Hello,

We sell radio-control parts online under our own brand. We want a sub-micro digital servo for small foam gliders and helicopters, 200,000 a year.

It must drop into the mounts our customers already have: a cut-out of 20.2 x 8.6 mm and two 2 mm screws 23.7 mm apart. Keep it within 30 mm over the fixing ears, 25 mm high in all, and 14 mm below the mounting face. With lead and plug it may weigh 5 g. It takes horns for the 3.9 mm, 28-tooth spline, and its JR plug fits the receiver's three 0.64 mm square pins, 2.54 mm apart, on at least 140 mm of lead. The receiver gives 4.8 to 6.0 V and the usual 1 to 2 ms pulses.

At 6 V we need 0.059 N·m at stall, which is 5.9 N on a 10 mm horn, and 750°/s, or 60° in 0.08 s. Travel is 60° each way. It may draw 4.5 W at stall. More than 3° of free play lets the control surfaces flutter.

Returns eat our margin, so these matter:
- a control surface jammed for a minute must not burn it out
- a 10 N tug on the lead must not pull it loose
- a thumb pressing a horn on with 40 N, with the servo screwed down, must not push it apart
- it must work after a 1 m drop onto concrete in its bag, because parcels get thrown
- it lives in damp air and on wet grass, though never under water

We also want to see whether a customer has opened the electronics. Our name needs a field of at least 14 x 8 mm on one side.

It will sell at about 12 dollars, so we can pay 4 dollars ex works.

We understand you have die casting, gear hobbing, Swiss turning, moulding, sintering, stamping and electronics assembly, and regular suppliers for motors, bearings, sensors, cable, screws and print.

Regards

---

**1. What the cut-out and 5 g leave**

The body is 19.8 x 8.2 mm, 0.2 mm clear of the cut-out on each side. Gear-cover walls of 0.6 mm leave 7.0 mm across for the wheels. The load cases are:
- stall: 59 mN·m at the output; on a 3.0 mm pitch radius that is 59 / 3.0 = 20 N at the last tooth
- 5.9 N sideways on the horn
- 40 N straight down on the spline
- a long jam

**2. Motor upright, gears folded onto two shafts**

A 10 mm motor lying beside a 6 mm position sensor would fit the length. It would need a crown gear, whose mesh changes with every bit of axial float. Upright, all gears are plain spur gears and every piece inside the case goes in along one line.

Four meshes with a shaft for each gear would put the output 3.975 + 3 x 4.2 = 16.6 mm from the motor. With the motor's radius of 3 mm and the last wheel's of 3.2 mm that makes 22.8 mm, too long for the cut-out. So the gears alternate between two axes 4.2 mm apart, one of them the output's own. Motor and output are then 8.2 mm apart.

**3. A 6 mm coreless motor and 143:1**

An 8 mm can plus two 0.6 mm walls is wider than the cut-out. A 7 mm can would fit, but it scales the 1.3 g motor by (7/6)² and brings the servo to 4.97 g, with nothing left for scatter. We take 6 x 10 mm, coreless, because its light rotor starts and stops quickly.

- **Torque.** With 7.5 ohm in the motor and 0.6 ohm in the bridge, 6 V drives 0.74 A. At 0.88 mN·m/A that is 0.65 mN·m. Four meshes at about 90% each pass 66%, so 0.65 x 143 x 0.66 = 61 mN·m against 59 needed.
- **Speed.** The controller holds the motor to 20,000 rpm. That is 20,000 x 6 / 143 = 839°/s, so 60° takes 0.072 s and leaves 0.008 s for starting and stopping.

**4. Four meshes, with teeth that grow towards the output**

Three meshes would need about 5.2:1 each. With a nine-tooth pinion that means a 47-tooth wheel, and in a 7.0 mm room a module near 0.14. The last pair carries 20 N and would have teeth less than half the size we can give it with four.

| Mesh | Teeth | Module | Wheel face |
|---|---|---|---|
| Motor to first | 9:44 | 0.15 | 0.6 mm |
| First to second | 12:44 | 0.15 | 1.25 mm |
| Second to third | 10:32 | 0.2 | 1.9 mm |
| Third to output | 8:20 | 0.3 | 2.45 mm |

The largest wheels are 6.8 mm across. Pinions have positive profile shift for thicker roots, and the wheels have as much negative shift, which also makes them smaller. Each mesh has 0.03 mm of backlash.

**5. Plastic gears, glass only where the load asks for it**

Brass for the third and output gears alone (about 150 mm³) would weigh 1.3 g instead of 0.2 g. The servo would then weigh 5.6 g, and cut gears also work against 4 dollars. Moulded gears it is.

Root stresses at stall, estimated and still to be tested, set the grades:
- The third gear reaches 76 MPa. Damp PA6 bears about 45 and damp PA6-GF30 about 110, so it is glass-filled.
- The output gear also reaches 76 MPa. PBT-GF30 bears about 130.
- The first and second gears stay at 35 MPa or less, so plain PA6 does.
- The motor pinion is acetal, which hardly swells in damp air and so keeps its grip on the shaft.

**6. Plain bearings, and a path for the thumb**

A 4 x 7 x 2 mm ball bearing would fit the height, but it uses about 0.2 g of the half gram in hand and adds a bought part. The output's 3.9 mm neck runs in the tower instead. Tooth and horn together load it with less than 30 N, and 30 / (3.9 x 0.7) = 11 MPa. The first and third gears run on a hardened 0.8 mm pin held at both ends.

A push on the horn goes through the second gear's hub to a raised horseshoe on the deck. The potentiometer's shaft floats 0.2 mm each way and the gears only 0.1 mm, so the sensor takes no thrust.

**7. Sensing and stopping at the output**

A potentiometer under the deck turns with the output gear. Its 200° range covers the 140° between the stops. Two lugs on the gear meet a rib in the tower at ±70°, outside the commanded ±60°. At stall a lug presses with 59 / 2.98 = 20 N on 2.45 x 0.46 mm, or 18 MPa.

**8. A three-piece case without screws**

Four 1.2 x 14 mm steel screws weigh 0.5 g, the whole reserve, and have to be driven. The case is pressed and snapped together instead.

The ears belong to the top case, so the thumb's push tries to drive the middle case out below. Two end loops hold it. The output is off centre, so the nearer loop takes 0.8 x 40 = 32 N on a catch of 2.4 x 0.45 mm, or 30 MPa. The catches are square, so this load does not cam them open.

The label bridges the lower seam and covers the front hooks. The bottom cover cannot come off without disturbing it.

**9. Board, lead and jam guard**

Beside the motor, 8.2 - 6.0 - 2 x 0.7 leaves 0.8 mm, too little for an upright board with parts. The board lies flat under the motor, with its parts on top on either side of the can. Motor and potentiometer pins solder straight into it, with no wires between.

The three-core lead, with 0.8 mm cores, is squeezed into a 0.55 mm gap between the cover's notch and a tongue of the middle case. Glue covers its joints.

At full stall the motor turns 0.74² x 7.5 = 4.1 W into heat. After 0.3 s without movement the controller cuts the current to a third, which leaves about 0.5 W.

**Making**

At 200,000 a year, moulds pay for every case part and gear.
- Three case parts: PA6, moulded, with draft along the output axis and slides for catches and windows.
- Four gears: moulded, each sprue cut off in a recess under the wheel.
- Motor pinion: moulded, gated on its closed top.
- Label: die-cut polyester void film.
- Board: two-layer FR4, parts on one side.
- Bought: motor, potentiometer, needle roller for the gear pin, lead, plug.

**Assembly**

1. Press the pin into the middle case until its top stands 7.1 mm above the upper seam. The blind hole takes up scatter in its length.
2. Glue in the potentiometer from below; it centres on its shaft.
3. Grease and drop on the first, second and third gears, then press on the output gear with the shaft backed from below.
4. Press the pinion on the motor. Solder the board to the motor and the lead to the board. Lacquer the board's parts' side beside the motor, clear of its seats and the potentiometer's holes.
5. Push this unit in from below, glue the motor and solder the potentiometer's pins. Lacquer the board's underside, clear of its seats, and from the open side the feet of these pins on the board's top.
6. Snap on the top case, lay in the lead and snap on the bottom cover.
7. Test, then apply the label.

For service, a blade frees the catches. The label must come off first to reach the electronics.

**Check against the brief**

The test samples must have the lacquer and the void film named below.

- Cut-out: met, 19.8 x 8.3 mm over the label. The 0.8 mm cores do not fit the 0.2 mm gap, so the servo goes in tilted, lead end first. That works in plates up to √(20.2² - 19.8²) - 2.4 = 1.6 mm thick; thicker ones are to be tested and may need a slot for the lead, so we must ask the buyer how thick they are. Screw spacing 23.7 mm, spline 3.9 mm with 28 teeth, plug 2.54 mm for 0.64 mm pins: met. Ear holes of 2.0 mm would give 2 mm screws no clearance. At 2.2 mm they give 2.2 - 2.0 = 0.2 mm and leave (27.2 - 23.7 - 2.2) / 2 = 0.65 mm of ear outside them; the fit is to be tested.
- Ears 27.2 mm, height 22.0 mm, depth 12.4 mm: met.
- Mass: to be weighed. 4.5 g leaves 0.5 g for the board's parts, solder, glue and grease, which aren't in the model. Lead: met, 160 mm.
- Supply and pulses: to be tested with the controller's program. At 4.8 V the stall torque falls to about 49 mN·m.
- Stall torque: to be tested. The sum gives 61 mN·m, but it needs a motor at the upper end for its size, and samples must confirm that.
- Speed: to be tested.
- Travel: met, ±60°.
- Stall power: to be tested. 6 V x 0.746 A = 4.5 W, with no margin for a low-resistance motor. Its order must set a minimum of 7.46 ohm.
- Free play: to be tested, estimated at 2.3°. It depends on gear bores held to +0.01/0 mm, by ground core pins corrected after the first shots; ordinary moulding scatter would bind the gears or spoil the mesh.
- Jam, lead tug, drop and damp: to be tested. The jam guard belongs to the controller's program, which isn't in the model yet. The case has no seals, and the rear hook windows let water in from wet grass. So the board is lacquered clear of its seats, the parts' side before it goes in, and the underside and the feet of the potentiometer's pins after these are soldered. That adds two steps and, at 0.05 mm thick, about 0.01 g.
- Thumb push: to be tested. The catches see 30 MPa against about 45 for damp PA6, but the stress at the loops' sharp window corners is still to be worked out, and 1 to 2 N sideways can bend a loop open. If one slips, its catch must be undercut.
- Opened electronics: to be tested. The cover cannot come off with the label in place, but a plain label, carefully peeled, might go back unnoticed. So it is made of void film, which leaves a pattern behind when peeled; whether it does so on PA6 is to be tested. The top case can be removed without a trace.
- Name field: met, 16 x 9.6 mm, with a 1° bend at the seam.
- Price: not costed. Bought parts, moulds, material and assembly time must be added up against 4 dollars before release. Moulded gears, plain bearings, snaps and direct soldering serve it.

design.py (build123d, millimetres) builds the pieces and their assembly, and ends with product, the parts list, where each made piece names the folder of its shop programs. Its other words: bodies: what moves as one, the first standing still; joins: how the copies of a body hold; joints: a tree, each at 0 in the pose drawn; couples: gears, screws, belts and cables; cables: drawn only; order: each copy with the way it comes from, and how far; show: about six seconds of the product at work; yearly: how many are made in a year; spec: the ratings, loads, sizes and flows of such a product; drives: what moves each axis.

FILE: design.py
"""Sub-micro digital servo, 19.8 x 8.2 x 22 mm: coreless motor, four spur meshes (143:1), potentiometer and control board."""
import math

from build123d import *


# Case. Its three parts share one datum: the middle of the underside.
LENGTH, WIDTH, HEIGHT = 19.8, 8.2, 22.0
SEAM_Z, EAR_Z, ROOF_Z, TOWER_Z = 5.0, 12.4, 17.0, 19.6
CORNER, TOP_CORNER, END_ROUND, FOOT_ROUND, EDGE = 1.3, 0.8, 0.9, 0.5, 0.2
EAR_SPAN, EAR_THICK, EAR_ARC, EAR_CORNER = 27.2, 1.0, 6.0, 0.6
EAR_HOLE, EAR_PITCH = 2.2, 23.7  # clears the 2 mm mounting screws
OUTPUT_X = 5.6
TOWER_R = LENGTH / 2 - OUTPUT_X - 0.02  # all but touches the end wall
LOBE_R, LOBE_BLEND, LOBE_FOOT, EAR_FOOT = 2.4, 1.0, 0.4, 0.25
BOSS_X, BOSS_LENGTH, BOSS_WIDTH, BOSS_HIGH, BOSS_FOOT = 0.7, 2.5, 1.6, 0.45, 0.15
DIMPLE_X, DIMPLE_D, DIMPLE_DEEP, DIMPLE_LIP = 0.3, 0.9, 0.3, 0.1
PANEL_X, PANEL_LENGTH, PANEL_WIDTH, PANEL_DEEP, PANEL_RAMP = -5.85, 4.7, 7.4, 0.15, 0.5
LABEL_Z, LABEL_LENGTH, LABEL_HIGH, LABEL_CORNER, LABEL_THICK = 6.8, 16.0, 9.6, 0.6, 0.1
DRAFT = 0.5
WALL, LOWER_WALL = 0.6, 0.7
CASE_GRIP, PIN_GRIP = 0.1, 0.02  # tight fits, across both sides
PLAY, NECK_PLAY = 0.02, 0.04  # on the diameter, in the bores that set the gears' centres: ground core pins, corrected after first shots, hold +0.01/0
SEAT_PLAY, CLEAR = 0.1, 0.15  # in glued seats and slots, and between pieces that pass each other
CHAMFER, LEAD_IN, BORE_LEAD_IN = 0.3, 0.15, 0.1  # lead-ins, as large as each wall allows
LIP_HIGH, SPIGOT_HIGH, SPIGOT_RIM, SEAT_CORNER = 1.7, 1.8, 0.9, 0.5
LIP_X, LIP_Y, LIP_WIDTH = 7.0, 1.7, 1.4  # where the four corner lips end, and the width of the two between them
SNAP_RAMP, SNAP_LAND, SNAP_FLOAT = 30, 0.15, 0.02  # all catches are square; a blade frees them
LATCH_WIDTH, LATCH_Z, LATCH_BAR = 5.2, 8.8, 1.8  # the top case's two loops: width, height of their catch, and the bar under it
BARB_WIDTH, BARB_HIGH = 2.4, 0.45  # on the middle case's end walls
HOOK_WIDTH, HOOK_HIGH = 0.9, 0.3  # in the bottom cover's windows
HOOK_Z = SEAM_Z - LIP_HIGH + LEAD_IN + HOOK_HIGH / math.tan(math.radians(SNAP_RAMP)) + SNAP_LAND
SPIGOT_X, RIB_INSET = LENGTH / 2 - WALL + CASE_GRIP / 2, LOWER_WALL + WALL
UNDER_DECK_Z, DECK_Z, CEILING_Z = 10.5, 11.6, 16.25
TOWER_ROOM_R, LOBE_ROOM_R, WHEEL_ROOM_R, RIM_GAP = 3.45, 1.75, 3.55, 3.2
MOTOR_SLEEVE, POT_SLEEVE, SLEEVE_TIE = 4.2, 2.0, 4.6
LEDGE_LENGTH, LEDGE_WIDTH, LEDGE_Y, PEG_Z = 0.7, 0.8, 2.2, 0.75  # under the board, and the tips of the pegs that clock it

# Gear train, from the motor on. Pinion's teeth, wheel's teeth, module, pressure angle, profile shift (the wheel has as much, negative),
# pinion's and wheel's addendum. Contact ratios 1.34, 1.46, 1.42, 1.26, and 1.17, 1.27, 1.28, 1.16 with all play taken up
MESHES = [
    (9, 44, 0.15, 20, 0.4, 0.9, 1.0),
    (12, 44, 0.15, 20, 0.25, 1.05, 0.9),
    (10, 32, 0.2, 20, 0.6, 0.8, 1.2),
    (8, 20, 0.3, 22.5, 0.25, 0.95, 0.95),
]
BACKLASH = 0.03  # in each mesh, on the pitch circle
PINION_FLANK, WHEEL_FLANK = 1.1, 0.75  # in modules; the flanks run so deep, then the root is a full round
ROOT_RELIEFS = [0.03, 0, 0, 0.02]  # the pinions' flanks run on so far inside the base circle, to clear the wheels' tips
FACES = [0.6, 1.25, 1.9, 2.45]  # of the four wheels
WHEEL_GAP, END_PLAY = 0.25, 0.1  # between the wheels, and how far each stack can rise
GATE_R, GATE_SINK_D, GATE_SINK_DEEP = 1.9, 1.0, 0.15  # the recess in which each wheel's sprue is cut off, under its face
THRUST_R, THRUST_ANGLE = 1.3, 230  # the horseshoe that carries the second gear, and through its hub the output
CENTRES = [module * (pinion + wheel) / 2 for pinion, wheel, module, *_ in MESHES]
RATIOS = [wheel / pinion for pinion, wheel, *_ in MESHES]
WHEEL_Z = [DECK_Z + CLEAR + sum(FACES[:k]) + k * WHEEL_GAP for k in range(4)]
GEAR_TOP_Z = WHEEL_Z[3] + FACES[3]
PIN_X = OUTPUT_X - CENTRES[3]
MOTOR_X = PIN_X - CENTRES[0]
HOOK_X = (PIN_X, LIP_X + HOOK_WIDTH / 2)  # in the middle, and beside the lead's clamp
PIN_D, PIN_LENGTH, PIN_Z, PIN_BOSS_D = 0.8, 10, 9.4, 2.0
PIN_TOP_Z = 19.5  # the pin is pressed to this height, and its hole in the deck takes up the scatter of its length
PINION_Z, PINION_HIGH, PINION_BORE_DEEP, PINION_ROOM_D = WHEEL_Z[0], 1.6, 0.75, 2.6  # its bore is blind, and stops on the shaft

# Output
SPLINE_D, SPLINE_TEETH, SPLINE_DEEP = 3.9, 28, 0.13  # takes the horns of the 3.9 mm, 28-tooth micro spline
PILOT_D, PILOT_HIGH, SPLINE_CHAMFER, SCREW_HOLE = 3.0, 0.2, 0.25, 1.3
SCREW_DEEP = 3.2
TRAVEL, STOP_ANGLE = 60, 70  # commanded, and to the stops, each way from neutral
OUTPUT_GAPS, LUG_ANGLE, HUB_R = 9, 100, 2.6  # its teeth end each way in a solid lug

# Coreless motor with pin terminals
MOTOR_D, MOTOR_LENGTH, MOTOR_CAP, MOTOR_SHAFT_D = 6.0, 10.0, 1.2, 0.6
TAG_D, TAG_LENGTH, TAG_PITCH = 0.45, 0.8, 3.2
MOTOR_Z, MOTOR_OHMS, MOTOR_FLOAT = DECK_Z, 7.5, 0.05
KNURL_TEETH, MOTOR_KNURL, POT_KNURL = 10, 0.02, 0.04  # and how deep they bite, on its shaft and on the potentiometer's

# Potentiometer with long pins
POT_D, POT_HIGH = 6.0, 2.5
POT_COLLAR_D, POT_COLLAR_HIGH, POT_FLOAT = 1.8, 0.15, 0.2  # its shaft floats further each way than the gears can, so it takes no thrust
POT_KEY_WIDTH, POT_KEY_HIGH, POT_KEY_ANGLE = 0.8, 0.3, 45
POT_SHAFT_D, POT_FLAT, POT_PLAIN, POT_ENGAGE = 1.0, 0.2, 0.5, 2.0
POT_TAG_Y, POT_TAG_PITCH, POT_TAG_D, POT_TAG_LENGTH, POT_TAG_ROOT = 2.2, 1.2, 0.35, 7.2, 0.8

# Board, with its parts on top, beside the motor
BOARD_LENGTH, BOARD_WIDTH, BOARD_THICK, BOARD_CORNER = 18.0, 6.4, 0.6, 0.8
BOARD_NOTCH_X, BOARD_NOTCH_Y, BOARD_NOTCH_R, BOARD_PLAY = 7.7, 2.75, 0.5, 0.05  # its two corners at the lead's end are cut out for the pegs
WIRE_HOLE, TAG_HOLE = 0.5, 0.6
BOARD_TOP_Z = MOTOR_Z - MOTOR_LENGTH
BOARD_Z = BOARD_TOP_Z - BOARD_THICK
LEAD_PADS = [(7.7, k * 1.05) for k in (1, 0, -1)]  # ground, supply, signal
POT_PADS = [(OUTPUT_X + k * POT_TAG_PITCH, POT_TAG_Y) for k in (-1, 0, 1)]  # 3.3 V, wiper, ground
MOTOR_PADS = [(MOTOR_X, k * TAG_PITCH / 2) for k in (-1, 1)]

# Lead and plug
CORE_D, CORE_PITCH = 0.8, 0.85
LEAD_Z = BOARD_TOP_Z + CORE_D / 2
NOTCH_WIDTH, LEAD_PINCH = 2.7, 0.25
NOTCH_Z, TONGUE_Z = (LEAD_Z + side * (CORE_D - LEAD_PINCH) / 2 for side in (-1, 1))
LEAD_LENGTH, LEAD_TURN_X, LEAD_BACK_Y, LEAD_BEND, LEAD_FAN = 160, 23, 28, 6, 7
PLUG_LENGTH, PLUG_WIDTH, PLUG_THICK, PLUG_PITCH, PLUG_KEY = 14.0, 7.8, 2.6, 2.54, 0.6  # JR servo socket
PLUG_NOSE, PLUG_MOUTH = 0.8, 1.0
CONTACT_SIDE, CONTACT_LENGTH, CONTACT_BOX, CONTACT_SHEET = 1.6, 11.0, 6.0, 0.2  # for 0.64 mm square pins

UP = (Align.CENTER, Align.CENTER, Align.MIN)
DOWN = (Align.CENTER, Align.CENTER, Align.MAX)
ALONG = (1, 0, 0)


def level(z):
    return Plane.XY.offset(z)


def polar(radius, angle):
    return radius * math.cos(angle), radius * math.sin(angle)


def edges_at(part, z):
    """The edges that lie level at that height."""
    return ShapeList(e for e in part.edges() if all(abs(e.position_at(t).Z - z) < 1e-3 for t in (0, 0.5, 1)))


def rims(part, z, radius):
    """The round edges of that radius at that height."""
    return [e for e in edges_at(part, z).filter_by(GeomType.CIRCLE) if abs(e.radius - radius) < 1e-3]


def case_outline(inset=0.0):
    """The section of the lower case, or a line that far inside it."""
    with BuildSketch() as outline:
        RectangleRounded(LENGTH - 2 * inset, WIDTH - 2 * inset, CORNER - inset)
    return outline.sketch


def seat_outline(inset=0.0):
    """The mouth of the top case, or a line that far inside it."""
    with BuildSketch() as outline:
        RectangleRounded(LENGTH - 2 * (WALL + inset), WIDTH - 2 * (WALL + inset), max(SEAT_CORNER - inset, EDGE))
    return outline.sketch


def side_bays(inset):
    """The rectangles between the ribs of the middle case's side walls, that far inside its outline."""
    with BuildSketch() as bays:
        for start, end in [(-LIP_X, PIN_X - LIP_WIDTH / 2), (PIN_X + LIP_WIDTH / 2, LIP_X)]:
            with Locations(((start + end) / 2, 0)):
                Rectangle(end - start, WIDTH - 2 * inset)
    return bays.sketch


def end_bays(inset):
    """The same between the ribs of its end walls."""
    with BuildSketch() as bays:
        Rectangle(LENGTH - 2 * inset, 2 * LIP_Y)
    return bays.sketch


def board_notches(inset=0.0):
    """What is cut out of the board's two corners, or a line that far inside it."""
    with BuildSketch() as notches:
        with Locations((BOARD_NOTCH_X + inset, BOARD_NOTCH_Y + inset)):
            RectangleRounded(BOARD_WIDTH, BOARD_WIDTH, BOARD_NOTCH_R - inset, align=(Align.MIN, Align.MIN))
        mirror(about=Plane.XZ)
    return notches.sketch


def board_outline():
    with BuildSketch() as outline:
        Rectangle(BOARD_LENGTH, BOARD_WIDTH)
        fillet(outline.vertices().group_by(Axis.X)[0], BOARD_CORNER)
        add(board_notches(), mode=Mode.SUBTRACT)
    return outline.sketch


def keyhole(output_r, lobe_r):
    """A lobe over the output blended into one over the gear pin."""
    to_output, to_pin = output_r + LOBE_BLEND, lobe_r + LOBE_BLEND
    along = (CENTRES[3] ** 2 + to_pin ** 2 - to_output ** 2) / (2 * CENTRES[3])
    blends = [(PIN_X + along, side * math.sqrt(to_pin ** 2 - along ** 2)) for side in (1, -1)]
    with BuildSketch() as outline:
        Polygon((OUTPUT_X, 0), blends[0], (PIN_X, 0), blends[1], align=None)
        with Locations(*blends):
            Circle(LOBE_BLEND, mode=Mode.SUBTRACT)
        with Locations((OUTPUT_X, 0)):
            Circle(output_r)
        with Locations((PIN_X, 0)):
            Circle(lobe_r)
    return outline.sketch


def sector(inner, outer, half_angle):
    """Part of a ring, symmetric about +x."""
    with BuildSketch() as ring:
        Circle(outer)
        Circle(inner, mode=Mode.SUBTRACT)
        Polygon((0, 0), *[polar(2 * outer, math.radians(half_angle) * k / 2) for k in range(-2, 3)], align=None, mode=Mode.INTERSECT)
    return ring.sketch


def tip_radius(teeth, module, shift, addendum):
    return module * (teeth / 2 + shift + addendum)


def toothed(teeth, module, pressure_angle, shift, addendum, flank, gap_at, gaps, relief=0):
    """An involute gear's section, thinned by half the backlash, with that many tooth gaps; the middle one is at the angle gap_at."""
    pressure = math.radians(pressure_angle)
    pitch = module * teeth / 2
    base, tip = pitch * math.cos(pressure), tip_radius(teeth, module, shift, addendum)
    foot = max(base, pitch + module * (shift - flank))

    def half_gap(radius):
        slope = math.acos(base / max(radius, base))
        return (math.pi / 2 - 2 * shift * math.tan(pressure) + BACKLASH / 2 / module) / teeth + math.tan(slope) - slope - math.tan(pressure) + pressure

    radii = [foot + (tip + 0.05 * module - foot) * (k / 5) ** 1.5 for k in range(6)]
    if relief:
        radii.insert(0, foot - relief)
    left, right = ([polar(r, side * half_gap(r)) for r in radii] for side in (1, -1))
    with BuildSketch() as gap:
        with BuildLine():
            Spline(left)
            TangentArc(left[0], right[0], tangent=polar(-1, half_gap(foot) + math.acos(base / foot)))
            Spline(right)
            Polyline(left[-1], (tip + module, 0), right[-1])
        make_face()
    with BuildSketch() as gear:
        Circle(tip)
        with PolarLocations(0, gaps, start_angle=gap_at - gaps // 2 * 360 / teeth, angular_range=gaps * 360 / teeth):
            add(gap.sketch, mode=Mode.SUBTRACT)
    return gear.sketch


def wheel_section(mesh, toward, gaps=None):
    """The wheel of a mesh, with a gap toward its pinion."""
    _, teeth, module, pressure_angle, shift, _, addendum = MESHES[mesh]
    return toothed(teeth, module, pressure_angle, -shift, addendum, WHEEL_FLANK, toward, gaps or teeth)


def pinion_tip(mesh):
    teeth, _, module, _, shift, addendum, _ = MESHES[mesh]
    return tip_radius(teeth, module, shift, addendum)


def tip_chamfer(radius, size):
    """The ring that a chamfer takes off the top of teeth that end at z = 0."""
    with BuildPart() as ring:
        with BuildSketch(Plane.XZ):
            Polygon((radius - 2 * size, size), (radius + size, -2 * size), (radius + size, size), align=None)
        revolve(axis=Axis.Z)
    return ring.part


def pinion_teeth(mesh, toward, high):
    """The pinion of a mesh, with a tooth toward its wheel; the top is chamfered to slide into mesh."""
    teeth, _, module, pressure_angle, shift, addendum, _ = MESHES[mesh]
    with BuildPart() as pinion:
        extrude(toothed(teeth, module, pressure_angle, shift, addendum, PINION_FLANK, toward + 180 / teeth, teeth, ROOT_RELIEFS[mesh]), amount=high)
        with Locations(level(high)):
            add(tip_chamfer(pinion_tip(mesh), LEAD_IN), mode=Mode.SUBTRACT)
    return pinion.part


def gate_sink():
    """The recess round a wheel's gate, in its underside."""
    with BuildPart() as sink:
        with Locations((GATE_R, 0)):
            Cone(GATE_SINK_D / 2, GATE_SINK_D / 2 - GATE_SINK_DEEP, GATE_SINK_DEEP, align=UP)
    return sink.part


def serrated(diameter, teeth, deep):
    """The section of a spline or a straight knurl."""
    with BuildSketch() as section:
        Circle(diameter / 2)
        with PolarLocations(diameter / 2, teeth, start_angle=180 / teeth):
            RegularPolygon(deep, 4, mode=Mode.SUBTRACT)
    return section.sketch


def flatted(round_section):
    """That section with the flat of the potentiometer's shaft."""
    with BuildSketch() as section:
        add(round_section)
        with Locations((0, POT_SHAFT_D / 2 - POT_FLAT)):
            Rectangle(POT_SHAFT_D, POT_SHAFT_D, align=(Align.CENTER, Align.MIN), mode=Mode.SUBTRACT)
    return section.sketch


def barb(plane, face, catch_z, high, wide, ramp_way):
    """A barb on a wall that lies at `face` along the plane's x: a square catch, and a ramp above (1) or below (-1) it."""
    land_z = catch_z + ramp_way * SNAP_LAND
    foot_z = land_z + ramp_way * high / math.tan(math.radians(SNAP_RAMP))
    with BuildPart() as snap:
        with BuildSketch(plane):
            with BuildLine():
                Polyline((face, catch_z), (face + high, catch_z), (face + high, land_z), (face, foot_z), close=True)
            make_face()
        extrude(amount=wide / 2, both=True)
    return snap.part


def hook_windows(deep):
    """The openings for the hooks, from the inner face of the bottom cover's back wall outward."""
    foot_z = SEAM_Z - LIP_HIGH
    with BuildPart() as windows:
        with Locations(*[(x, WIDTH / 2 - LOWER_WALL, foot_z) for x in HOOK_X]):
            Box(HOOK_WIDTH + 2 * SEAT_PLAY, deep, HOOK_Z + SNAP_FLOAT - foot_z, align=(Align.CENTER, Align.MIN, Align.MIN))
    return windows.part


def latch_window(deep):
    """The opening for a barb, from the inner face of the top case's loop outward."""
    high = SNAP_FLOAT + SNAP_LAND + BARB_HIGH / math.tan(math.radians(SNAP_RAMP)) + CLEAR
    with BuildPart() as window:
        with Locations((LENGTH / 2 - WALL, 0, LATCH_Z - SNAP_FLOAT)):
            Box(deep, BARB_WIDTH + 2 * SEAT_PLAY, high, align=(Align.MIN, Align.CENTER, Align.MIN))
    return window.part


def latch_recess(deep):
    """The room for a loop, from its floor in the middle case's end wall outward."""
    with BuildPart() as recess:
        with Locations((SPIGOT_X, 0, EAR_Z)):
            Box(deep, LATCH_WIDTH + 2 * SEAT_PLAY, EAR_Z - LATCH_Z + LATCH_BAR + CLEAR, align=(Align.MIN, Align.CENTER, Align.MAX))
    return recess.part


def latch_loop():
    """An end wall of the top case runs on under the ear, flush with the middle case, and snaps over its barb."""
    with BuildPart() as loop:
        with BuildSketch(level(EAR_Z)) as root:
            with Locations((LENGTH / 2, 0)):
                Rectangle(WALL, LATCH_WIDTH, align=(Align.MAX, Align.CENTER))
        extrude(amount=LATCH_Z - LATCH_BAR - EAR_Z, taper=DRAFT)
        chamfer(loop.edges().group_by(Axis.Z)[0], LEAD_IN)
        extrude(root.sketch, amount=LEAD_IN)
        add(latch_window(WALL), mode=Mode.SUBTRACT)
    return loop.part


def foot_blend(plane, at, radius):
    """The section of a blend between a floor and a wall that rises from it at `at`, on the plane's -x side."""
    with BuildSketch(plane) as blend:
        with Locations((at[0] - radius, at[1] + radius)):
            Rectangle(radius + SEAT_PLAY, radius, align=(Align.MIN, Align.MAX))
            Circle(radius, mode=Mode.SUBTRACT)
    return blend.sketch


def gear_cover():
    with BuildPart() as cover:
        with BuildSketch(level(EAR_Z)):
            RectangleRounded(LENGTH, WIDTH, TOP_CORNER)
        extrude(amount=ROOF_Z - EAR_Z, taper=DRAFT)
        fillet(cover.edges().group_by(Axis.Z)[-1], EDGE)
    return cover.part


def ear_plate():
    with BuildPart() as plate:
        with BuildSketch(level(EAR_Z)) as ears:
            SlotOverall(EAR_SPAN, 2 * EAR_ARC)
            Rectangle(2 * EAR_SPAN, WIDTH, mode=Mode.INTERSECT)
            fillet([v for v in ears.vertices() if abs(v.Y) > WIDTH / 4], EAR_CORNER)
        extrude(amount=EAR_THICK, taper=DRAFT)
        fillet(plate.edges().group_by(Axis.Z)[-1], EDGE)
    return plate.part


def make_top_case():
    tower_ceiling = TOWER_Z - WALL
    thrust_z, seat_z = GEAR_TOP_Z + END_PLAY, PIN_TOP_Z + SEAT_PLAY / 2
    bore_r, seat_r = (SPLINE_D + NECK_PLAY) / 2, (PIN_D + PLAY / 2) / 2
    lean = math.tan(math.radians(DRAFT))
    stop_half = 180 - LUG_ANGLE - STOP_ANGLE
    with BuildPart() as case:
        # Tower, cut flush with both side walls
        extrude(level(EAR_Z) * keyhole(TOWER_R, LOBE_R), amount=TOWER_Z - EAR_Z, taper=DRAFT)
        fillet(case.edges().group_by(Axis.Z)[-1], EDGE)
        with BuildSketch(Plane.YZ) as flush:
            with Locations((0, EAR_Z)):
                Trapezoid(WIDTH, TOWER_Z - EAR_Z, 90 - DRAFT, align=(Align.CENTER, Align.MIN))
            fillet(flush.vertices().group_by(Axis.Y)[-1], EDGE)
        extrude(amount=LENGTH, both=True, mode=Mode.INTERSECT)
        # Gear cover, rounded at its far end, with a shallow panel
        add(gear_cover())
        with BuildSketch(Plane.XZ):
            with Locations((END_ROUND - LENGTH / 2, ROOF_Z - END_ROUND)):
                Rectangle(2 * END_ROUND, 2 * END_ROUND, align=(Align.MAX, Align.MIN))
                Circle(END_ROUND, mode=Mode.SUBTRACT)
        extrude(amount=WIDTH, both=True, mode=Mode.SUBTRACT)
        with BuildSketch(level(ROOF_Z)):
            with Locations((PANEL_X, 0)):
                RectangleRounded(PANEL_LENGTH, PANEL_WIDTH, EDGE)
        with BuildSketch(level(ROOF_Z - PANEL_DEEP)):
            with Locations((PANEL_X + (PANEL_RAMP - PANEL_DEEP) / 2, 0)):
                RectangleRounded(PANEL_LENGTH - PANEL_RAMP - PANEL_DEEP, PANEL_WIDTH - 2 * PANEL_DEEP, EDGE)
        loft(mode=Mode.SUBTRACT)
        # Blend round the foot of the small lobe
        revolve(foot_blend(Plane.XZ, (PIN_X - LOBE_R + (ROOF_Z + 2 * LOBE_FOOT - EAR_Z) * lean, ROOF_Z), LOBE_FOOT), axis=Axis((PIN_X, 0, 0), (0, 0, 1)))
        # Oval boss, blended into the tower, and its dimple
        with BuildSketch(level(TOWER_Z)):
            with Locations((BOSS_X, 0)):
                SlotOverall(BOSS_LENGTH, BOSS_WIDTH)
        extrude(amount=BOSS_HIGH)
        fillet(case.edges().group_by(Axis.Z)[-1], EDGE)
        fillet([e for e in edges_at(case, TOWER_Z) if abs(e.center().X - BOSS_X) < BOSS_LENGTH / 2 + DIMPLE_LIP and abs(e.center().Y) < BOSS_WIDTH * 0.6], BOSS_FOOT)
        with Locations((DIMPLE_X, 0, TOWER_Z + BOSS_HIGH)):
            Cone(DIMPLE_D / 2 - DIMPLE_DEEP / 3, DIMPLE_D / 2, DIMPLE_DEEP, align=DOWN, mode=Mode.SUBTRACT)
        fillet(rims(case, TOWER_Z + BOSS_HIGH, DIMPLE_D / 2), DIMPLE_LIP)
        # Ears, blended into the end walls
        add(ear_plate())
        ear_foot = extrude(foot_blend(Plane.XZ, ((EAR_THICK + 2 * EAR_FOOT) * lean - LENGTH / 2, EAR_Z + EAR_THICK), EAR_FOOT), amount=WIDTH / 2 - TOP_CORNER, both=True)
        mirror(ear_foot, about=Plane.YZ)
        with Locations(level(EAR_Z)), GridLocations(EAR_PITCH, 0, 2, 1):
            Cylinder(EAR_HOLE / 2, EAR_THICK, align=UP, mode=Mode.SUBTRACT)
        # Straight seat for the deck's spigot, and the room for the gears
        extrude(level(EAR_Z) * seat_outline(), amount=SPIGOT_HIGH, mode=Mode.SUBTRACT)
        chamfer(case.faces().sort_by(Axis.Z)[0].inner_wires().sort_by(SortBy.LENGTH)[-1].edges(), LEAD_IN)
        extrude(level(EAR_Z + SPIGOT_HIGH) * seat_outline(), amount=CEILING_Z - EAR_Z - SPIGOT_HIGH, taper=DRAFT, mode=Mode.SUBTRACT)
        fillet(edges_at(case, CEILING_Z), EDGE)
        extrude(level(CEILING_Z - WALL) * keyhole(TOWER_ROOM_R, LOBE_ROOM_R), amount=tower_ceiling + WALL - CEILING_Z, mode=Mode.SUBTRACT)
        fillet(edges_at(case, tower_ceiling), EDGE)
        # A latch under each ear
        add(latch_loop())
        mirror(latch_loop(), about=Plane.YZ)
        # Stop for the output gear's lugs
        with BuildSketch(level(CEILING_Z)):
            with Locations((OUTPUT_X, 0)):
                add(sector(HUB_R + CLEAR, TOWER_ROOM_R + WALL / 2, stop_half))
        extrude(amount=tower_ceiling - CEILING_Z)
        # Thrust collar, tied to the stop
        with BuildSketch(level(thrust_z)):
            with Locations((OUTPUT_X, 0)):
                Circle(bore_r + WALL)
                add(sector(bore_r, TOWER_ROOM_R, stop_half))
            # Seat of the gear pin, tied to the collar
            with Locations((PIN_X, 0)):
                Circle(PIN_BOSS_D / 2)
                Rectangle(CENTRES[3] - bore_r, PIN_BOSS_D / 2, align=(Align.MIN, Align.CENTER))
        extrude(amount=tower_ceiling - thrust_z)
        with Locations((PIN_X, 0, thrust_z)):
            Cylinder(seat_r, seat_z - thrust_z, align=UP, mode=Mode.SUBTRACT)
        chamfer(rims(case, thrust_z, seat_r), BORE_LEAD_IN / 2)
        chamfer(rims(case, seat_z, seat_r), BORE_LEAD_IN)
        # Plain bearing of the output
        with Locations((OUTPUT_X, 0, thrust_z)):
            Cylinder(bore_r, TOWER_Z - thrust_z, align=UP, mode=Mode.SUBTRACT)
        chamfer(rims(case, thrust_z, bore_r), BORE_LEAD_IN)
    return case.part


def pot_sleeve():
    """The potentiometer's seat with its keyway, tied to the walls, and the web that carries the gear pin."""
    pot_r = (POT_D + SEAT_PLAY) / 2
    with BuildPart() as sleeve:
        with BuildSketch(level(UNDER_DECK_Z)):
            with Locations((OUTPUT_X, 0)):
                Circle(pot_r + WALL)
                Rectangle(SLEEVE_TIE, WIDTH - LOWER_WALL)
                Rectangle(pot_r + WALL, POT_D, align=(Align.MIN, Align.CENTER))
            with Locations((PIN_X, 0)):
                Rectangle(CENTRES[3], PIN_BOSS_D)
        extrude(amount=-POT_SLEEVE)
        with Locations(Location((OUTPUT_X, 0, UNDER_DECK_Z), POT_KEY_ANGLE)):
            Cylinder(pot_r, POT_SLEEVE, align=DOWN, mode=Mode.SUBTRACT)
            Box(pot_r + POT_KEY_HIGH, POT_KEY_WIDTH + SEAT_PLAY, POT_SLEEVE, align=(Align.MIN, Align.CENTER, Align.MAX), mode=Mode.SUBTRACT)
        chamfer(sleeve.faces().sort_by(Axis.Z)[0].inner_wires()[0].edges(), LEAD_IN)
    return sleeve.part


def board_posts():
    """Two posts that end on the board's top; a peg of each runs on through its notch."""
    root_z, ramp = SEAM_Z - LIP_HIGH + LEAD_IN, (WALL - SEAT_PLAY) / 2
    peg_y = BOARD_NOTCH_Y + BOARD_PLAY
    with BuildPart() as posts:
        with BuildSketch(level(root_z)):
            add(case_outline(LOWER_WALL - CASE_GRIP / 2 + LEAD_IN))
            add(board_notches(BOARD_PLAY), mode=Mode.INTERSECT)
        extrude(amount=PEG_Z - root_z)
        with BuildSketch(Plane.YZ):
            with Locations((0, PEG_Z)):
                Trapezoid(2 * (peg_y + ramp), ramp / math.tan(math.radians(SNAP_RAMP)), 90 - SNAP_RAMP, align=(Align.CENTER, Align.MIN))
        extrude(amount=LENGTH, mode=Mode.SUBTRACT)
        with BuildSketch(level(root_z)):
            with Locations((LENGTH / 2 - RIB_INSET, 0)):
                Rectangle(WALL - SEAT_PLAY, 2 * peg_y, align=(Align.MIN, Align.CENTER))
            add(end_bays(0), mode=Mode.SUBTRACT)
        extrude(amount=BOARD_TOP_Z - root_z)
    return posts.part


def make_middle_case():
    motor_r, pin_r = (MOTOR_D + PLAY) / 2, (PIN_D - PIN_GRIP) / 2
    bridge_x, spigot_top = PIN_X - WHEEL_ROOM_R, EAR_Z + SPIGOT_HIGH
    collar_room = POT_COLLAR_HIGH + 2 * POT_FLOAT
    with BuildPart() as case:
        extrude(level(SEAM_Z) * case_outline(), amount=EAR_Z - SEAM_Z, taper=DRAFT)
        # Spigot for the top case
        extrude(level(EAR_Z) * seat_outline(-CASE_GRIP / 2), amount=SPIGOT_HIGH)
        chamfer(case.edges().group_by(Axis.Z)[-1], CHAMFER)
        # A recess and a barb in each end wall for its latches
        add(latch_recess(WALL), mode=Mode.SUBTRACT)
        mirror(latch_recess(WALL), about=Plane.YZ, mode=Mode.SUBTRACT)
        end_barb = barb(Plane.XZ, SPIGOT_X, LATCH_Z, BARB_HIGH, BARB_WIDTH, 1)
        add(end_barb)
        mirror(end_barb, about=Plane.YZ)
        # Inside the spigot's rim, a bridge over the motor and the deck under the gears; the rim gives way to the wheels
        extrude(level(DECK_Z + WALL) * seat_outline(SPIGOT_RIM), amount=spigot_top - DECK_Z, mode=Mode.SUBTRACT)
        with BuildSketch(level(DECK_Z)):
            add(seat_outline(SPIGOT_RIM))
            with Locations((bridge_x, 0)):
                Rectangle(bridge_x - MOTOR_X + motor_r + LOWER_WALL, WIDTH, align=(Align.MAX, Align.CENTER), mode=Mode.SUBTRACT)
            with Locations((MOTOR_X, 0)):
                Circle(PINION_ROOM_D / 2)
            with Locations((PIN_X, 0)):
                Circle(WHEEL_ROOM_R)
        extrude(amount=spigot_top - DECK_Z, mode=Mode.SUBTRACT)
        with BuildSketch(level(EAR_Z)):
            with Locations((OUTPUT_X, 0)):
                Circle(WHEEL_ROOM_R)
                Rectangle(WIDTH, RIM_GAP)
            with Locations(((PIN_X + OUTPUT_X) / 2, 0)):
                Rectangle(CENTRES[3] + RIM_GAP, WIDTH)
        extrude(amount=SPIGOT_HIGH, mode=Mode.SUBTRACT)
        # Room under the deck: it leaves a rib in each corner and one on each side wall, and the end walls step in behind the latches
        with BuildSketch(level(SEAM_Z)):
            RectangleRounded(LENGTH - 2 * RIB_INSET, WIDTH - 2 * RIB_INSET, EDGE)
        extrude(amount=UNDER_DECK_Z - SEAM_Z, taper=DRAFT, mode=Mode.SUBTRACT)
        extrude(level(SEAM_Z) * side_bays(LOWER_WALL), amount=UNDER_DECK_Z - SEAM_Z, taper=DRAFT, mode=Mode.SUBTRACT)
        extrude(level(SEAM_Z) * end_bays(RIB_INSET - CLEAR), amount=UNDER_DECK_Z - SEAM_Z, taper=DRAFT, mode=Mode.SUBTRACT)
        extrude(level(SEAM_Z) * end_bays(LOWER_WALL), amount=LATCH_Z - LATCH_BAR - CLEAR - LOWER_WALL - SEAM_Z, taper=DRAFT, mode=Mode.SUBTRACT)
        # The ribs run on as six lips that press into the bottom cover; four of them hook into it
        with BuildSketch(level(SEAM_Z)):
            add(case_outline(LOWER_WALL - CASE_GRIP / 2))
            RectangleRounded(LENGTH - 2 * RIB_INSET, WIDTH - 2 * RIB_INSET, EDGE, mode=Mode.SUBTRACT)
            add(side_bays(0), mode=Mode.SUBTRACT)
            add(end_bays(0), mode=Mode.SUBTRACT)
        extrude(amount=-LIP_HIGH)
        chamfer(case.edges().group_by(Axis.Z)[0], LEAD_IN)
        for x in HOOK_X:
            hook = barb(Plane.YZ.offset(x), WIDTH / 2 - LOWER_WALL + CASE_GRIP / 2, HOOK_Z, HOOK_HIGH, HOOK_WIDTH, -1)
            add(hook)
            mirror(hook, about=Plane.XZ)
        # The two lips at the lead's end reach on down, and seat and clock the board
        add(board_posts())
        # Tongue that fills the cover's notch and clamps the lead
        with BuildSketch(level(SEAM_Z)):
            with Locations((LENGTH / 2, 0)):
                Rectangle(LOWER_WALL, NOTCH_WIDTH - 2 * SEAT_PLAY, align=(Align.MAX, Align.CENTER))
        extrude(amount=TONGUE_Z - SEAM_Z, taper=DRAFT)
        fillet(edges_at(case, TONGUE_Z).filter_by(Axis.Y), BORE_LEAD_IN)
        # Sleeve of the motor, tied to both side walls, and that of the potentiometer
        with BuildSketch(level(UNDER_DECK_Z)) as sleeve:
            with Locations((MOTOR_X, 0)):
                Circle(motor_r + LOWER_WALL)
                Rectangle(SLEEVE_TIE, WIDTH - LOWER_WALL)
            fillet([v for v in sleeve.vertices() if motor_r / 2 < abs(v.Y) < motor_r], WALL)
        extrude(amount=-MOTOR_SLEEVE, taper=DRAFT)
        add(pot_sleeve())
        # Motor's seat: its close top centres the can, and the bridge stops it flush with the deck
        with BuildSketch(level(MOTOR_Z)):
            with Locations((MOTOR_X, 0)):
                Circle(motor_r)
        extrude(amount=UNDER_DECK_Z - MOTOR_SLEEVE - MOTOR_Z, taper=-DRAFT, mode=Mode.SUBTRACT)
        chamfer([e for e in edges_at(case, UNDER_DECK_Z - MOTOR_SLEEVE) if e.is_closed], CHAMFER)
        # Thrust faces of the first and second gear; the second is cut back for the first one's wheel
        with Locations((PIN_X, 0, DECK_Z)):
            Cylinder(PIN_D, WHEEL_Z[0] - DECK_Z, align=UP)
        with BuildSketch(level(DECK_Z)):
            with Locations((OUTPUT_X, 0)):
                add(sector(POT_SHAFT_D / 4, THRUST_R, THRUST_ANGLE / 2))
        extrude(amount=WHEEL_Z[1] - DECK_Z)
        # Lower bearing of the output, with room for the shaft's collar; the potentiometer centres itself on the shaft before its glue sets
        with Locations((OUTPUT_X, 0, UNDER_DECK_Z)):
            Cylinder(POT_COLLAR_D / 2 + CLEAR, collar_room, align=UP, mode=Mode.SUBTRACT)
            Cylinder((POT_SHAFT_D + PLAY) / 2, WHEEL_Z[1] - UNDER_DECK_Z, align=UP, mode=Mode.SUBTRACT)
        chamfer(rims(case, UNDER_DECK_Z + collar_room, (POT_SHAFT_D + PLAY) / 2), BORE_LEAD_IN)
        # Blind hole of the gear pin
        with Locations((PIN_X, 0, PIN_Z)):
            Cylinder(pin_r, WHEEL_Z[0] - PIN_Z, align=UP, mode=Mode.SUBTRACT)
        chamfer(rims(case, WHEEL_Z[0], pin_r), BORE_LEAD_IN)
    return case.part


def make_bottom_cover():
    with BuildPart() as cover:
        extrude(level(SEAM_Z) * case_outline(), amount=-SEAM_Z, taper=DRAFT)
        fillet(cover.edges().group_by(Axis.Z)[0], FOOT_ROUND)
        # Straight seat for the middle case's lips, and the room for the board
        extrude(level(SEAM_Z) * case_outline(LOWER_WALL), amount=-LIP_HIGH, mode=Mode.SUBTRACT)
        chamfer(cover.faces().sort_by(Axis.Z)[-1].inner_wires()[0].edges(), BORE_LEAD_IN)
        extrude(level(SEAM_Z - LIP_HIGH) * case_outline(LOWER_WALL), amount=WALL + LIP_HIGH - SEAM_Z, taper=DRAFT, mode=Mode.SUBTRACT)
        fillet(cover.faces().filter_by(Plane.XY).sort_by(Axis.Z)[1].edges(), EDGE)
        # Windows for the hooks; the label covers the front ones
        add(hook_windows(LOWER_WALL), mode=Mode.SUBTRACT)
        mirror(hook_windows(LOWER_WALL), about=Plane.XZ, mode=Mode.SUBTRACT)
        # Four ledges under the board's ends; two face the middle case's posts
        with BuildSketch(level(WALL)):
            with GridLocations(LENGTH - 2 * WALL - LEDGE_LENGTH, 2 * LEDGE_Y, 2, 2):
                Rectangle(LEDGE_LENGTH, LEDGE_WIDTH)
        extrude(amount=BOARD_Z - BOARD_PLAY - WALL)
        # Notch for the lead
        with BuildSketch(level(SEAM_Z)):
            with Locations((LENGTH / 2, 0)):
                Rectangle(4 * LOWER_WALL, NOTCH_WIDTH)
        extrude(amount=NOTCH_Z - SEAM_Z, taper=DRAFT, mode=Mode.SUBTRACT)
    return cover.part


def make_label():
    """Polyester void film, which leaves a pattern behind when peeled."""
    with BuildPart() as label:
        with BuildSketch():
            RectangleRounded(LABEL_LENGTH, LABEL_HIGH, LABEL_CORNER)
        extrude(amount=LABEL_THICK)
    return label.part


def compound_gear(mesh, wheel_toward, pinion_toward, top_z, shaft_d):
    """The wheel of one mesh under the pinion of the next, free on its shaft"""
    high = top_z - WHEEL_Z[mesh]
    with BuildPart() as gear:
        extrude(wheel_section(mesh, wheel_toward), amount=FACES[mesh])
        with Locations(level(FACES[mesh])):
            add(pinion_teeth(mesh + 1, pinion_toward, high - FACES[mesh]))
        add(gate_sink(), mode=Mode.SUBTRACT)
        Cylinder((shaft_d + PLAY) / 2, high, align=UP, mode=Mode.SUBTRACT)
        chamfer(rims(gear, 0, (shaft_d + PLAY) / 2), BORE_LEAD_IN)
    return gear.part


def make_first_gear():
    return compound_gear(0, 180, 0, WHEEL_Z[2], PIN_D)


def make_second_gear():
    return compound_gear(1, 180, 180, WHEEL_Z[3], POT_SHAFT_D)


def make_third_gear():
    return compound_gear(2, 0, 0, GEAR_TOP_Z, PIN_D)


def make_output_gear():
    high = HEIGHT - WHEEL_Z[3]
    spline_z = TOWER_Z + SEAT_PLAY / 2 - WHEEL_Z[3]
    bore = Circle(POT_SHAFT_D / 2 - POT_KNURL)
    with BuildPart() as gear:
        # Toothed sector between two stop lugs
        with BuildSketch():
            add(wheel_section(3, 180, OUTPUT_GAPS))
            add(sector(HUB_R, WIDTH / 2, 180 - LUG_ANGLE), mode=Mode.SUBTRACT)
        extrude(amount=FACES[3])
        add(gate_sink(), mode=Mode.SUBTRACT)
        # Neck, spline and the horn's pilot
        with Locations(level(FACES[3])):
            Cylinder(SPLINE_D / 2, spline_z - FACES[3], align=UP)
        extrude(level(spline_z) * serrated(SPLINE_D, SPLINE_TEETH, SPLINE_DEEP), amount=high - PILOT_HIGH - spline_z)
        with Locations(level(high - PILOT_HIGH)):
            add(tip_chamfer(SPLINE_D / 2, SPLINE_CHAMFER), mode=Mode.SUBTRACT)
        with Locations(level(high)):
            Cylinder(PILOT_D / 2, PILOT_HIGH, align=DOWN)
            Cylinder(SCREW_HOLE / 2, SCREW_DEEP, align=DOWN, mode=Mode.SUBTRACT)
        chamfer(rims(gear, high, SCREW_HOLE / 2), BORE_LEAD_IN)
        # Round pilot, then a D-hole that the knurl of the potentiometer's shaft bites into, as far as its floor
        Cylinder(POT_SHAFT_D / 2, POT_PLAIN + SEAT_PLAY, align=UP, mode=Mode.SUBTRACT)
        extrude(flatted(bore), amount=POT_ENGAGE, mode=Mode.SUBTRACT)
        chamfer(rims(gear, 0, POT_SHAFT_D / 2), BORE_LEAD_IN)
    return gear.part


def make_motor_pinion():
    with BuildPart() as pinion:
        add(pinion_teeth(0, 0, PINION_HIGH))
        Cylinder(MOTOR_SHAFT_D / 2, PINION_BORE_DEEP, align=UP, mode=Mode.SUBTRACT)
        chamfer(rims(pinion, 0, MOTOR_SHAFT_D / 2), BORE_LEAD_IN / 2)
    return pinion.part


def make_gear_pin():
    with BuildPart() as pin:
        Cylinder(PIN_D / 2, PIN_LENGTH, align=UP)
        chamfer(pin.edges().filter_by(GeomType.CIRCLE), PIN_D / 10)
    return pin.part


def make_motor():
    """The can, with its front bush flush; that face is z = 0."""
    with BuildPart() as motor:
        Cylinder(MOTOR_D / 2, MOTOR_LENGTH - MOTOR_CAP, align=DOWN)
        fillet(motor.edges().group_by(Axis.Z)[-1], EDGE)
        Hole((MOTOR_SHAFT_D + PLAY) / 2)
    return motor.part


def make_motor_cap():
    """The brush holder that closes the can, with the two terminals."""
    with BuildPart() as cap:
        Cylinder(MOTOR_D / 2, MOTOR_CAP, align=UP)
        chamfer(cap.edges().group_by(Axis.Z)[0], EDGE)
        with GridLocations(0, TAG_PITCH, 1, 2):
            Cylinder(TAG_D / 2, TAG_LENGTH, align=DOWN)
    return cap.part


def make_motor_shaft():
    """Plain where it enters the pinion."""
    with BuildPart() as shaft:
        Cylinder(MOTOR_SHAFT_D / 2, PINION_Z + PINION_BORE_DEEP - MOTOR_Z, align=UP)
        Cylinder(MOTOR_SHAFT_D / 2, MOTOR_LENGTH - MOTOR_CAP - MOTOR_FLOAT, align=DOWN)
        chamfer(shaft.edges().group_by(Axis.Z)[-1], BORE_LEAD_IN)
        extrude(level(PINION_Z - MOTOR_Z) * serrated(MOTOR_SHAFT_D + 2 * MOTOR_KNURL, KNURL_TEETH, 2 * MOTOR_KNURL), amount=PINION_BORE_DEEP * 2 / 3)
    return shaft.part


def make_potentiometer():
    """Body with its key; the face against the deck is z = 0."""
    with BuildPart() as pot:
        Cylinder(POT_D / 2, POT_HIGH, align=DOWN)
        with Locations(Rotation(0, 0, POT_KEY_ANGLE)):
            Box(POT_D / 2 + POT_KEY_HIGH, POT_KEY_WIDTH, POT_HIGH, align=(Align.MIN, Align.CENTER, Align.MAX))
        chamfer(pot.edges().group_by(Axis.Z)[-1], EDGE)
        with Locations((0, POT_TAG_Y, -POT_HIGH)), GridLocations(POT_TAG_PITCH, 0, 3, 1):
            Cylinder(POT_TAG_D / 2, POT_TAG_ROOT, align=UP, mode=Mode.SUBTRACT)
        Hole((POT_SHAFT_D + 2 * PLAY) / 2)
    return pot.part


def make_potentiometer_tag():
    """A pointed pin that reaches through the board."""
    with BuildPart() as tag:
        with Locations(level(POT_TAG_ROOT)):
            Cylinder(POT_TAG_D / 2, POT_TAG_ROOT + POT_TAG_LENGTH, align=DOWN)
        chamfer(tag.edges().group_by(Axis.Z)[0], LEAD_IN)
    return tag.part


def make_potentiometer_shaft():
    """Brass shaft with a flatted, knurled end for the output gear, captive between its collar and the sprung wiper's head."""
    knurl_z = WHEEL_Z[3] + POT_PLAIN - UNDER_DECK_Z
    with BuildPart() as shaft:
        with Locations(level(-POT_HIGH - POT_FLOAT)):
            Cylinder(POT_SHAFT_D / 2, POT_HIGH + POT_FLOAT + knurl_z, align=UP)
            Cylinder(POT_COLLAR_D / 2, 2 * POT_COLLAR_HIGH, align=DOWN)
        with Locations(level(POT_FLOAT)):
            Cylinder(POT_COLLAR_D / 2, POT_COLLAR_HIGH, align=UP)
        extrude(level(knurl_z) * flatted(serrated(POT_SHAFT_D, KNURL_TEETH, 2 * POT_KNURL)), amount=POT_ENGAGE - POT_PLAIN - LEAD_IN)
        with Locations(level(knurl_z + POT_ENGAGE - POT_PLAIN)):
            Cylinder(POT_SHAFT_D / 2 - POT_FLAT - POT_KNURL, LEAD_IN, align=DOWN)
    return shaft.part


def make_control_board():
    """The bare board, parts' side up."""
    with BuildPart() as board:
        with BuildSketch():
            add(board_outline())
            with Locations(*LEAD_PADS):
                Circle(WIRE_HOLE / 2, mode=Mode.SUBTRACT)
            with Locations(*MOTOR_PADS, *POT_PADS):
                Circle(TAG_HOLE / 2, mode=Mode.SUBTRACT)
        extrude(amount=BOARD_THICK)
    return board.part


def make_plug_housing():
    """JR three-way socket; the lead enters at x = 0, and two chamfers key it."""
    along = (Align.MIN, Align.CENTER, Align.CENTER)
    with BuildPart() as plug:
        Box(PLUG_LENGTH, PLUG_WIDTH, PLUG_THICK, align=along)
        chamfer(plug.edges().filter_by(Axis.X).group_by(Axis.Z)[0], PLUG_KEY)
        with GridLocations(0, PLUG_PITCH, 1, 3):
            Box(PLUG_LENGTH - PLUG_NOSE, CONTACT_SIDE, CONTACT_SIDE, align=along, mode=Mode.SUBTRACT)
            Box(PLUG_LENGTH, PLUG_MOUTH, PLUG_MOUTH, align=along, mode=Mode.SUBTRACT)
            with Locations((PLUG_LENGTH - PLUG_NOSE - CONTACT_BOX, 0, 0)):
                Box(CONTACT_BOX / 2, PLUG_MOUTH, PLUG_THICK, align=UP, mode=Mode.SUBTRACT)
    return plug.part


def make_plug_contact():
    """Crimp socket: a box for the pin, from x = 0 back, and a barrel on the core."""
    back = (Align.MAX, Align.CENTER, Align.CENTER)
    with BuildPart() as contact:
        Box(CONTACT_BOX, CONTACT_SIDE, CONTACT_SIDE, align=back)
        with BuildSketch(Plane.YZ):
            Circle(CORE_D / 2 + CONTACT_SHEET)
            Circle(CORE_D / 2, mode=Mode.SUBTRACT)
        extrude(amount=-CONTACT_LENGTH)
        Box(CONTACT_BOX - CONTACT_SHEET, CONTACT_SIDE - 2 * CONTACT_SHEET, CONTACT_SIDE - 2 * CONTACT_SHEET, align=back, mode=Mode.SUBTRACT)
    return contact.part


# The lead leaves its notch, drops to the floor and runs round behind the servo to the plug
LOOP_LENGTH = (LEAD_TURN_X - LENGTH / 2) + 2 * (LEAD_BACK_Y - 2 * LEAD_BEND) + 2 * math.pi * LEAD_BEND + LEAD_FAN
LEAD_END_X = round(LEAD_TURN_X - (LEAD_LENGTH - LOOP_LENGTH))
PLUG_X, PLUG_Z = LEAD_END_X + LEAD_FAN, PLUG_THICK / 2
CONTACT_X = PLUG_X + PLUG_LENGTH - PLUG_NOSE


def lead_core(pad, side):
    """One core's way from its pad to its contact; side 1 is the inside of the loop."""
    y, floor = side * CORE_PITCH, CORE_D / 2
    way = [((*pad, LEAD_Z), ALONG), ((LENGTH / 2 - LOWER_WALL, y, LEAD_Z), ALONG), ((EAR_SPAN / 2, y, LEAD_Z), ALONG)]
    corners = [(LEAD_TURN_X, LEAD_BEND), (LEAD_TURN_X, LEAD_BACK_Y - LEAD_BEND), (LEAD_END_X, LEAD_BACK_Y - LEAD_BEND), (LEAD_END_X, LEAD_BEND)]
    for k, (cx, cy) in enumerate(corners):
        for angle in (-90, -45, 0):
            u, v = (round(c, 4) for c in polar(1, math.radians(90 * k + angle)))
            way.append(((cx + (LEAD_BEND - y) * u, cy + (LEAD_BEND - y) * v, floor), (-v, u, 0)))
    way += [((x, side * PLUG_PITCH, PLUG_Z), ALONG) for x in (PLUG_X, CONTACT_X - CONTACT_LENGTH)]
    return [["case", list(at), list(heading)] for at, heading in way]

if __name__ == "__main__":
    contact, tag = make_plug_contact(), make_potentiometer_tag()
    label_y = -WIDTH / 2 + (LABEL_Z - SEAM_Z) * math.tan(math.radians(DRAFT))
    assembly = Compound(children=[
        Location((0, 0, 0)) * make_middle_case(),  # Middle case-1
        Location((0, 0, 0)) * make_top_case(),  # Top case-1
        Location((0, 0, 0)) * make_bottom_cover(),  # Bottom cover-1
        Location((0, label_y, LABEL_Z), (90 - DRAFT, 0, 0)) * make_label(),  # Label-1
        Location((PIN_X, 0, PIN_TOP_Z - PIN_LENGTH)) * make_gear_pin(),  # Gear pin-1
        Location((MOTOR_X, 0, MOTOR_Z)) * make_motor(),  # Motor-1
        Location((MOTOR_X, 0, BOARD_TOP_Z)) * make_motor_cap(),  # Motor cap-1
        Location((MOTOR_X, 0, MOTOR_Z)) * make_motor_shaft(),  # Motor shaft-1
        Location((MOTOR_X, 0, PINION_Z)) * make_motor_pinion(),  # Motor pinion-1
        Location((PIN_X, 0, WHEEL_Z[0])) * make_first_gear(),  # First gear-1
        Location((OUTPUT_X, 0, WHEEL_Z[1])) * make_second_gear(),  # Second gear-1
        Location((PIN_X, 0, WHEEL_Z[2])) * make_third_gear(),  # Third gear-1
        Location((OUTPUT_X, 0, WHEEL_Z[3])) * make_output_gear(),  # Output gear-1
        Location((OUTPUT_X, 0, UNDER_DECK_Z)) * make_potentiometer(),  # Potentiometer-1
        *[Location((*pad, UNDER_DECK_Z - POT_HIGH)) * tag for pad in POT_PADS],  # Potentiometer tag
        Location((OUTPUT_X, 0, UNDER_DECK_Z)) * make_potentiometer_shaft(),  # Potentiometer shaft-1
        Location((0, 0, BOARD_Z)) * make_control_board(),  # Control board-1
        Location((PLUG_X, 0, PLUG_Z)) * make_plug_housing(),  # Plug housing-1
        *[Location((CONTACT_X, k * PLUG_PITCH, PLUG_Z)) * contact for k in (1, 0, -1)],  # Plug contact
    ])

CASE_FINISH, GEAR_FINISH = "#16191d plastic", "#f2f2ee plastic"
MOTOR = f"coreless DC motor 6 x 10 mm with knurled shaft, {MOTOR_OHMS} ohm, 0.88 mN m/A, 6 V 0.8 A and 0.7 mN m at stall, 62000 rpm free"
POTENTIOMETER = "potentiometer 5 kohm linear, 6 mm, 200 deg, knurled D-shaft, long PCB pins"
PLUG = "JR plug, 3-way 2.54 mm, 6 V 3 A"
Z_AXIS = [0, 0, 1]
STALL_TORQUE = 0.059  # N m at 6 V

product = {
    "name": "Digital sub-micro servo",
    "yearly": 200000,
    "pieces": {
        "Top case": {"folder": "top_case", "material": "PA6", "finish": CASE_FINISH},
        "Middle case": {"folder": "middle_case", "material": "PA6", "finish": CASE_FINISH},
        "Bottom cover": {"folder": "bottom_cover", "material": "PA6", "finish": CASE_FINISH},
        "Label": {"folder": "label", "material": "PET", "finish": "#8f9397 plastic"},
        "Motor pinion": {"folder": "motor_pinion", "material": "acetal (POM)", "finish": GEAR_FINISH},
        "First gear": {"folder": "first_gear", "material": "PA6", "finish": GEAR_FINISH},
        "Second gear": {"folder": "second_gear", "material": "PA6", "finish": GEAR_FINISH},
        "Third gear": {"folder": "third_gear", "material": "PA6-GF30", "finish": GEAR_FINISH},
        "Output gear": {"folder": "output_gear", "material": "PBT-GF30", "finish": GEAR_FINISH},
        "Control board": {"folder": "control_board", "material": "FR4", "finish": "green"},
        "Gear pin": {"bought": f"needle roller {PIN_D} x {PIN_LENGTH}, hardened and ground", "material": "bearing steel 100Cr6", "finish": "steel", "grams": 0.04},
        "Motor": {"bought": MOTOR, "material": "steel", "finish": "nickel", "grams": 1.22},
        "Motor cap": {"bought": MOTOR, "material": "PBT-GF30", "finish": "black plastic", "grams": 0.05},
        "Motor shaft": {"bought": MOTOR, "material": "steel", "finish": "steel", "grams": 0.025},
        "Potentiometer": {"bought": POTENTIOMETER, "material": "PBT-GF30", "finish": "black plastic", "grams": 0.32},
        "Potentiometer tag": {"bought": POTENTIOMETER, "material": "brass", "finish": "tin", "grams": 0.007},
        "Potentiometer shaft": {"bought": POTENTIOMETER, "material": "brass", "finish": "brass", "grams": 0.07},
        "Plug housing": {"bought": PLUG, "material": "PA6", "finish": "black plastic", "grams": 0.22},
        "Plug contact": {"bought": PLUG, "material": "brass", "finish": "brass", "grams": 0.07},
    },
    "bodies": {
        "case": ["Middle case-1"],
        "output": ["Output gear-1", "Potentiometer shaft-1"],
        "third gear": ["Third gear-1"],
        "second gear": ["Second gear-1"],
        "first gear": ["First gear-1"],
        "rotor": ["Motor shaft-1", "Motor pinion-1"],
    },
    "joins": [
        ["Top case-1", "Middle case-1", "snap"],  # both covers also sit tight on their seats
        ["Bottom cover-1", "Middle case-1", "snap"],
        ["Gear pin-1", "Middle case-1", "press"],  # and captive between two blind holes
        ["Potentiometer-1", "Middle case-1", "glue"],
        ["Motor-1", "Middle case-1", "glue"],
        ["Control board-1", "Motor cap-1", "solder"],
        *[["Control board-1", f"Potentiometer tag-{k}", "solder"] for k in (1, 2, 3)],
        ["Label-1", "Middle case-1", "glue"],
        ["Label-1", "Bottom cover-1", "glue"],
        ["Motor pinion-1", "Motor shaft-1", "press"],
        ["Output gear-1", "Potentiometer shaft-1", "press"],
    ],
    "joints": [
        {"name": "output", "type": "hinge", "on": "case", "moves": "output", "at": [OUTPUT_X, 0, TOWER_Z - WALL / 2], "axis": Z_AXIS, "range": [-TRAVEL, TRAVEL]},
        {"name": "third gear", "type": "hinge", "on": "case", "moves": "third gear", "at": [PIN_X, 0, WHEEL_Z[2] + FACES[2]], "axis": Z_AXIS},
        {"name": "second gear", "type": "hinge", "on": "case", "moves": "second gear", "at": [OUTPUT_X, 0, WHEEL_Z[1] + FACES[1]], "axis": Z_AXIS},
        {"name": "first gear", "type": "hinge", "on": "case", "moves": "first gear", "at": [PIN_X, 0, WHEEL_Z[0] + FACES[0]], "axis": Z_AXIS},
        {"name": "rotor", "type": "hinge", "on": "case", "moves": "rotor", "at": [MOTOR_X, 0, MOTOR_Z], "axis": Z_AXIS},
    ],
    # Teeth and journals are greased; the grease is no piece
    "couples": [
        {"follows": "third gear", "drive": "output", "ratio": -RATIOS[3], "between": ["Third gear-1", "Output gear-1"]},
        {"follows": "second gear", "drive": "third gear", "ratio": -RATIOS[2], "between": ["Second gear-1", "Third gear-1"]},
        {"follows": "first gear", "drive": "second gear", "ratio": -RATIOS[1], "between": ["First gear-1", "Second gear-1"]},
        {"follows": "rotor", "drive": "first gear", "ratio": -RATIOS[0], "between": ["Motor pinion-1", "First gear-1"]},
    ],
    # Behind the bridge (0.6 ohm) the motor gives 0.52 mN m at 4.8 V and 0.65 at 6 V; x 143 x 66% that is 49 and 61 mN m at stall. A third is for lasting use.
    # U1 holds the motor to 20000 rpm; with starting and stopping that is 60 degrees in 0.08 s.
    # Root stress at stall, with the play taken up, pinion / wheel: 23 / 26, 32 / 32, 35 / 76 and 66 / 76 MPa; the third and the output gear, which bear the last three, are glass-filled.
    # Moist PA6 bears 45, acetal 65, moist PA6-GF30 110 and PBT-GF30 130. The output has about 2.3 degrees of free play.
    "drives": [{"joint": "output", "by": ["Motor-1", "Motor shaft-1"], "rated": 0.02, "peak": STALL_TORQUE, "speed": 750, "brake": False}],
    # Supply rails:
    #   V+   4.8 to 6 V, 0.74 A at stall, from the receiver by the red core, back by the brown one; feeds the bridge Q1 to Q4 and regulator U2
    #   3V3  3.3 V, 5 mA, from U2; feeds controller U1 and the potentiometer
    # Motor: bridge Q1 to Q4 (1 A), by its two terminals soldered into the board
    # Potentiometer: analogue input of U1, by its three pins soldered into the board
    # Command: 1 to 2 ms pulses by the orange core, through R1 to an interrupt input of U1
    # Stall guard: when U1 drives for 0.3 s and the potentiometer stands still, it cuts the current back to a third (0.45 W) until the output moves again
    # U1's program, which closes the loop and keeps these limits, is loaded through the test pads before they are lacquered, and is left out
    # The lead is clamped under the tongue, and a dab of glue inside the wall covers its joints; the glue is no piece
    # The board is lacquered on both sides, clear of its seats; the lacquer is no piece
    # There is no brake, fan or stop button: pulling the plug stops the servo.
    "cables": [{"d": CORE_D, "finish": finish, "through": lead_core(pad, side)} for pad, side, finish in zip(LEAD_PADS, (1, 0, -1), ("#6b3a28 plastic", "#d8262c plastic", "#f59a23 plastic"))],
    "order": [
        {"put": ["Middle case-1"]},
        {"put": ["Gear pin-1"], "from": [0, 0, 1], "travel": 5},  # the press stops on the upper seam's face
        {"put": ["Potentiometer-1", "Potentiometer shaft-1", "Potentiometer tag-1", "Potentiometer tag-2", "Potentiometer tag-3"], "from": [0, 0, -1], "travel": 18},
        {"put": ["First gear-1"], "from": [0, 0, 1], "travel": 8},
        {"put": ["Second gear-1"], "from": [0, 0, 1], "travel": 8},
        {"put": ["Third gear-1"], "from": [0, 0, 1], "travel": 8},
        {"put": ["Output gear-1"], "from": [0, 0, 1], "travel": 8},  # an anvil backs the shaft's head through the open bottom
        {"group": "motor unit", "steps": [
            {"put": ["Motor-1", "Motor shaft-1", "Motor cap-1"]},
            {"put": ["Motor pinion-1"], "from": [0, 0, 1], "travel": 4},
            {"put": ["Control board-1"], "from": [0, 0, -1], "travel": 4},
        ]},
        {"put": ["@motor unit"], "from": [0, 0, -1], "travel": 14},  # the pegs clock the board as the potentiometer's pointed pins enter it; these are soldered from below
        {"put": ["Top case-1"], "from": [0, 0, 1], "travel": 12},
        {"put": ["Bottom cover-1"], "from": [0, 0, -1], "travel": 6},
        {"put": ["Label-1"], "from": [0, -1, 0], "travel": 5},
        {"put": ["Plug housing-1", "Plug contact-1", "Plug contact-2", "Plug contact-3"], "from": [0, 0, 1], "travel": 10},  # it comes crimped on the lead, which is soldered in with the board
    ],
    "show": [
        {"move": {"output": TRAVEL}, "seconds": 1},
        {"move": {"output": -TRAVEL}, "seconds": 1.8},
        {"move": {"output": TRAVEL / 2}, "seconds": 1.4},
        {"move": {"output": -TRAVEL / 2}, "seconds": 1},
        {"move": {"output": 0}, "seconds": 0.8},
    ],
    "spec": {
        "grams": 4.5, "size": [None, None, HEIGHT], "volts": 6, "watts": 4.5,
        "loads": [{"joint": "output", "newton_metres": STALL_TORQUE}, {"on": "Output gear-1", "newtons": 5.9, "way": [0, 1, 0], "at": [OUTPUT_X, 0, (TOWER_Z + HEIGHT) / 2]}],  # stalled on a 10 mm horn
    },
}
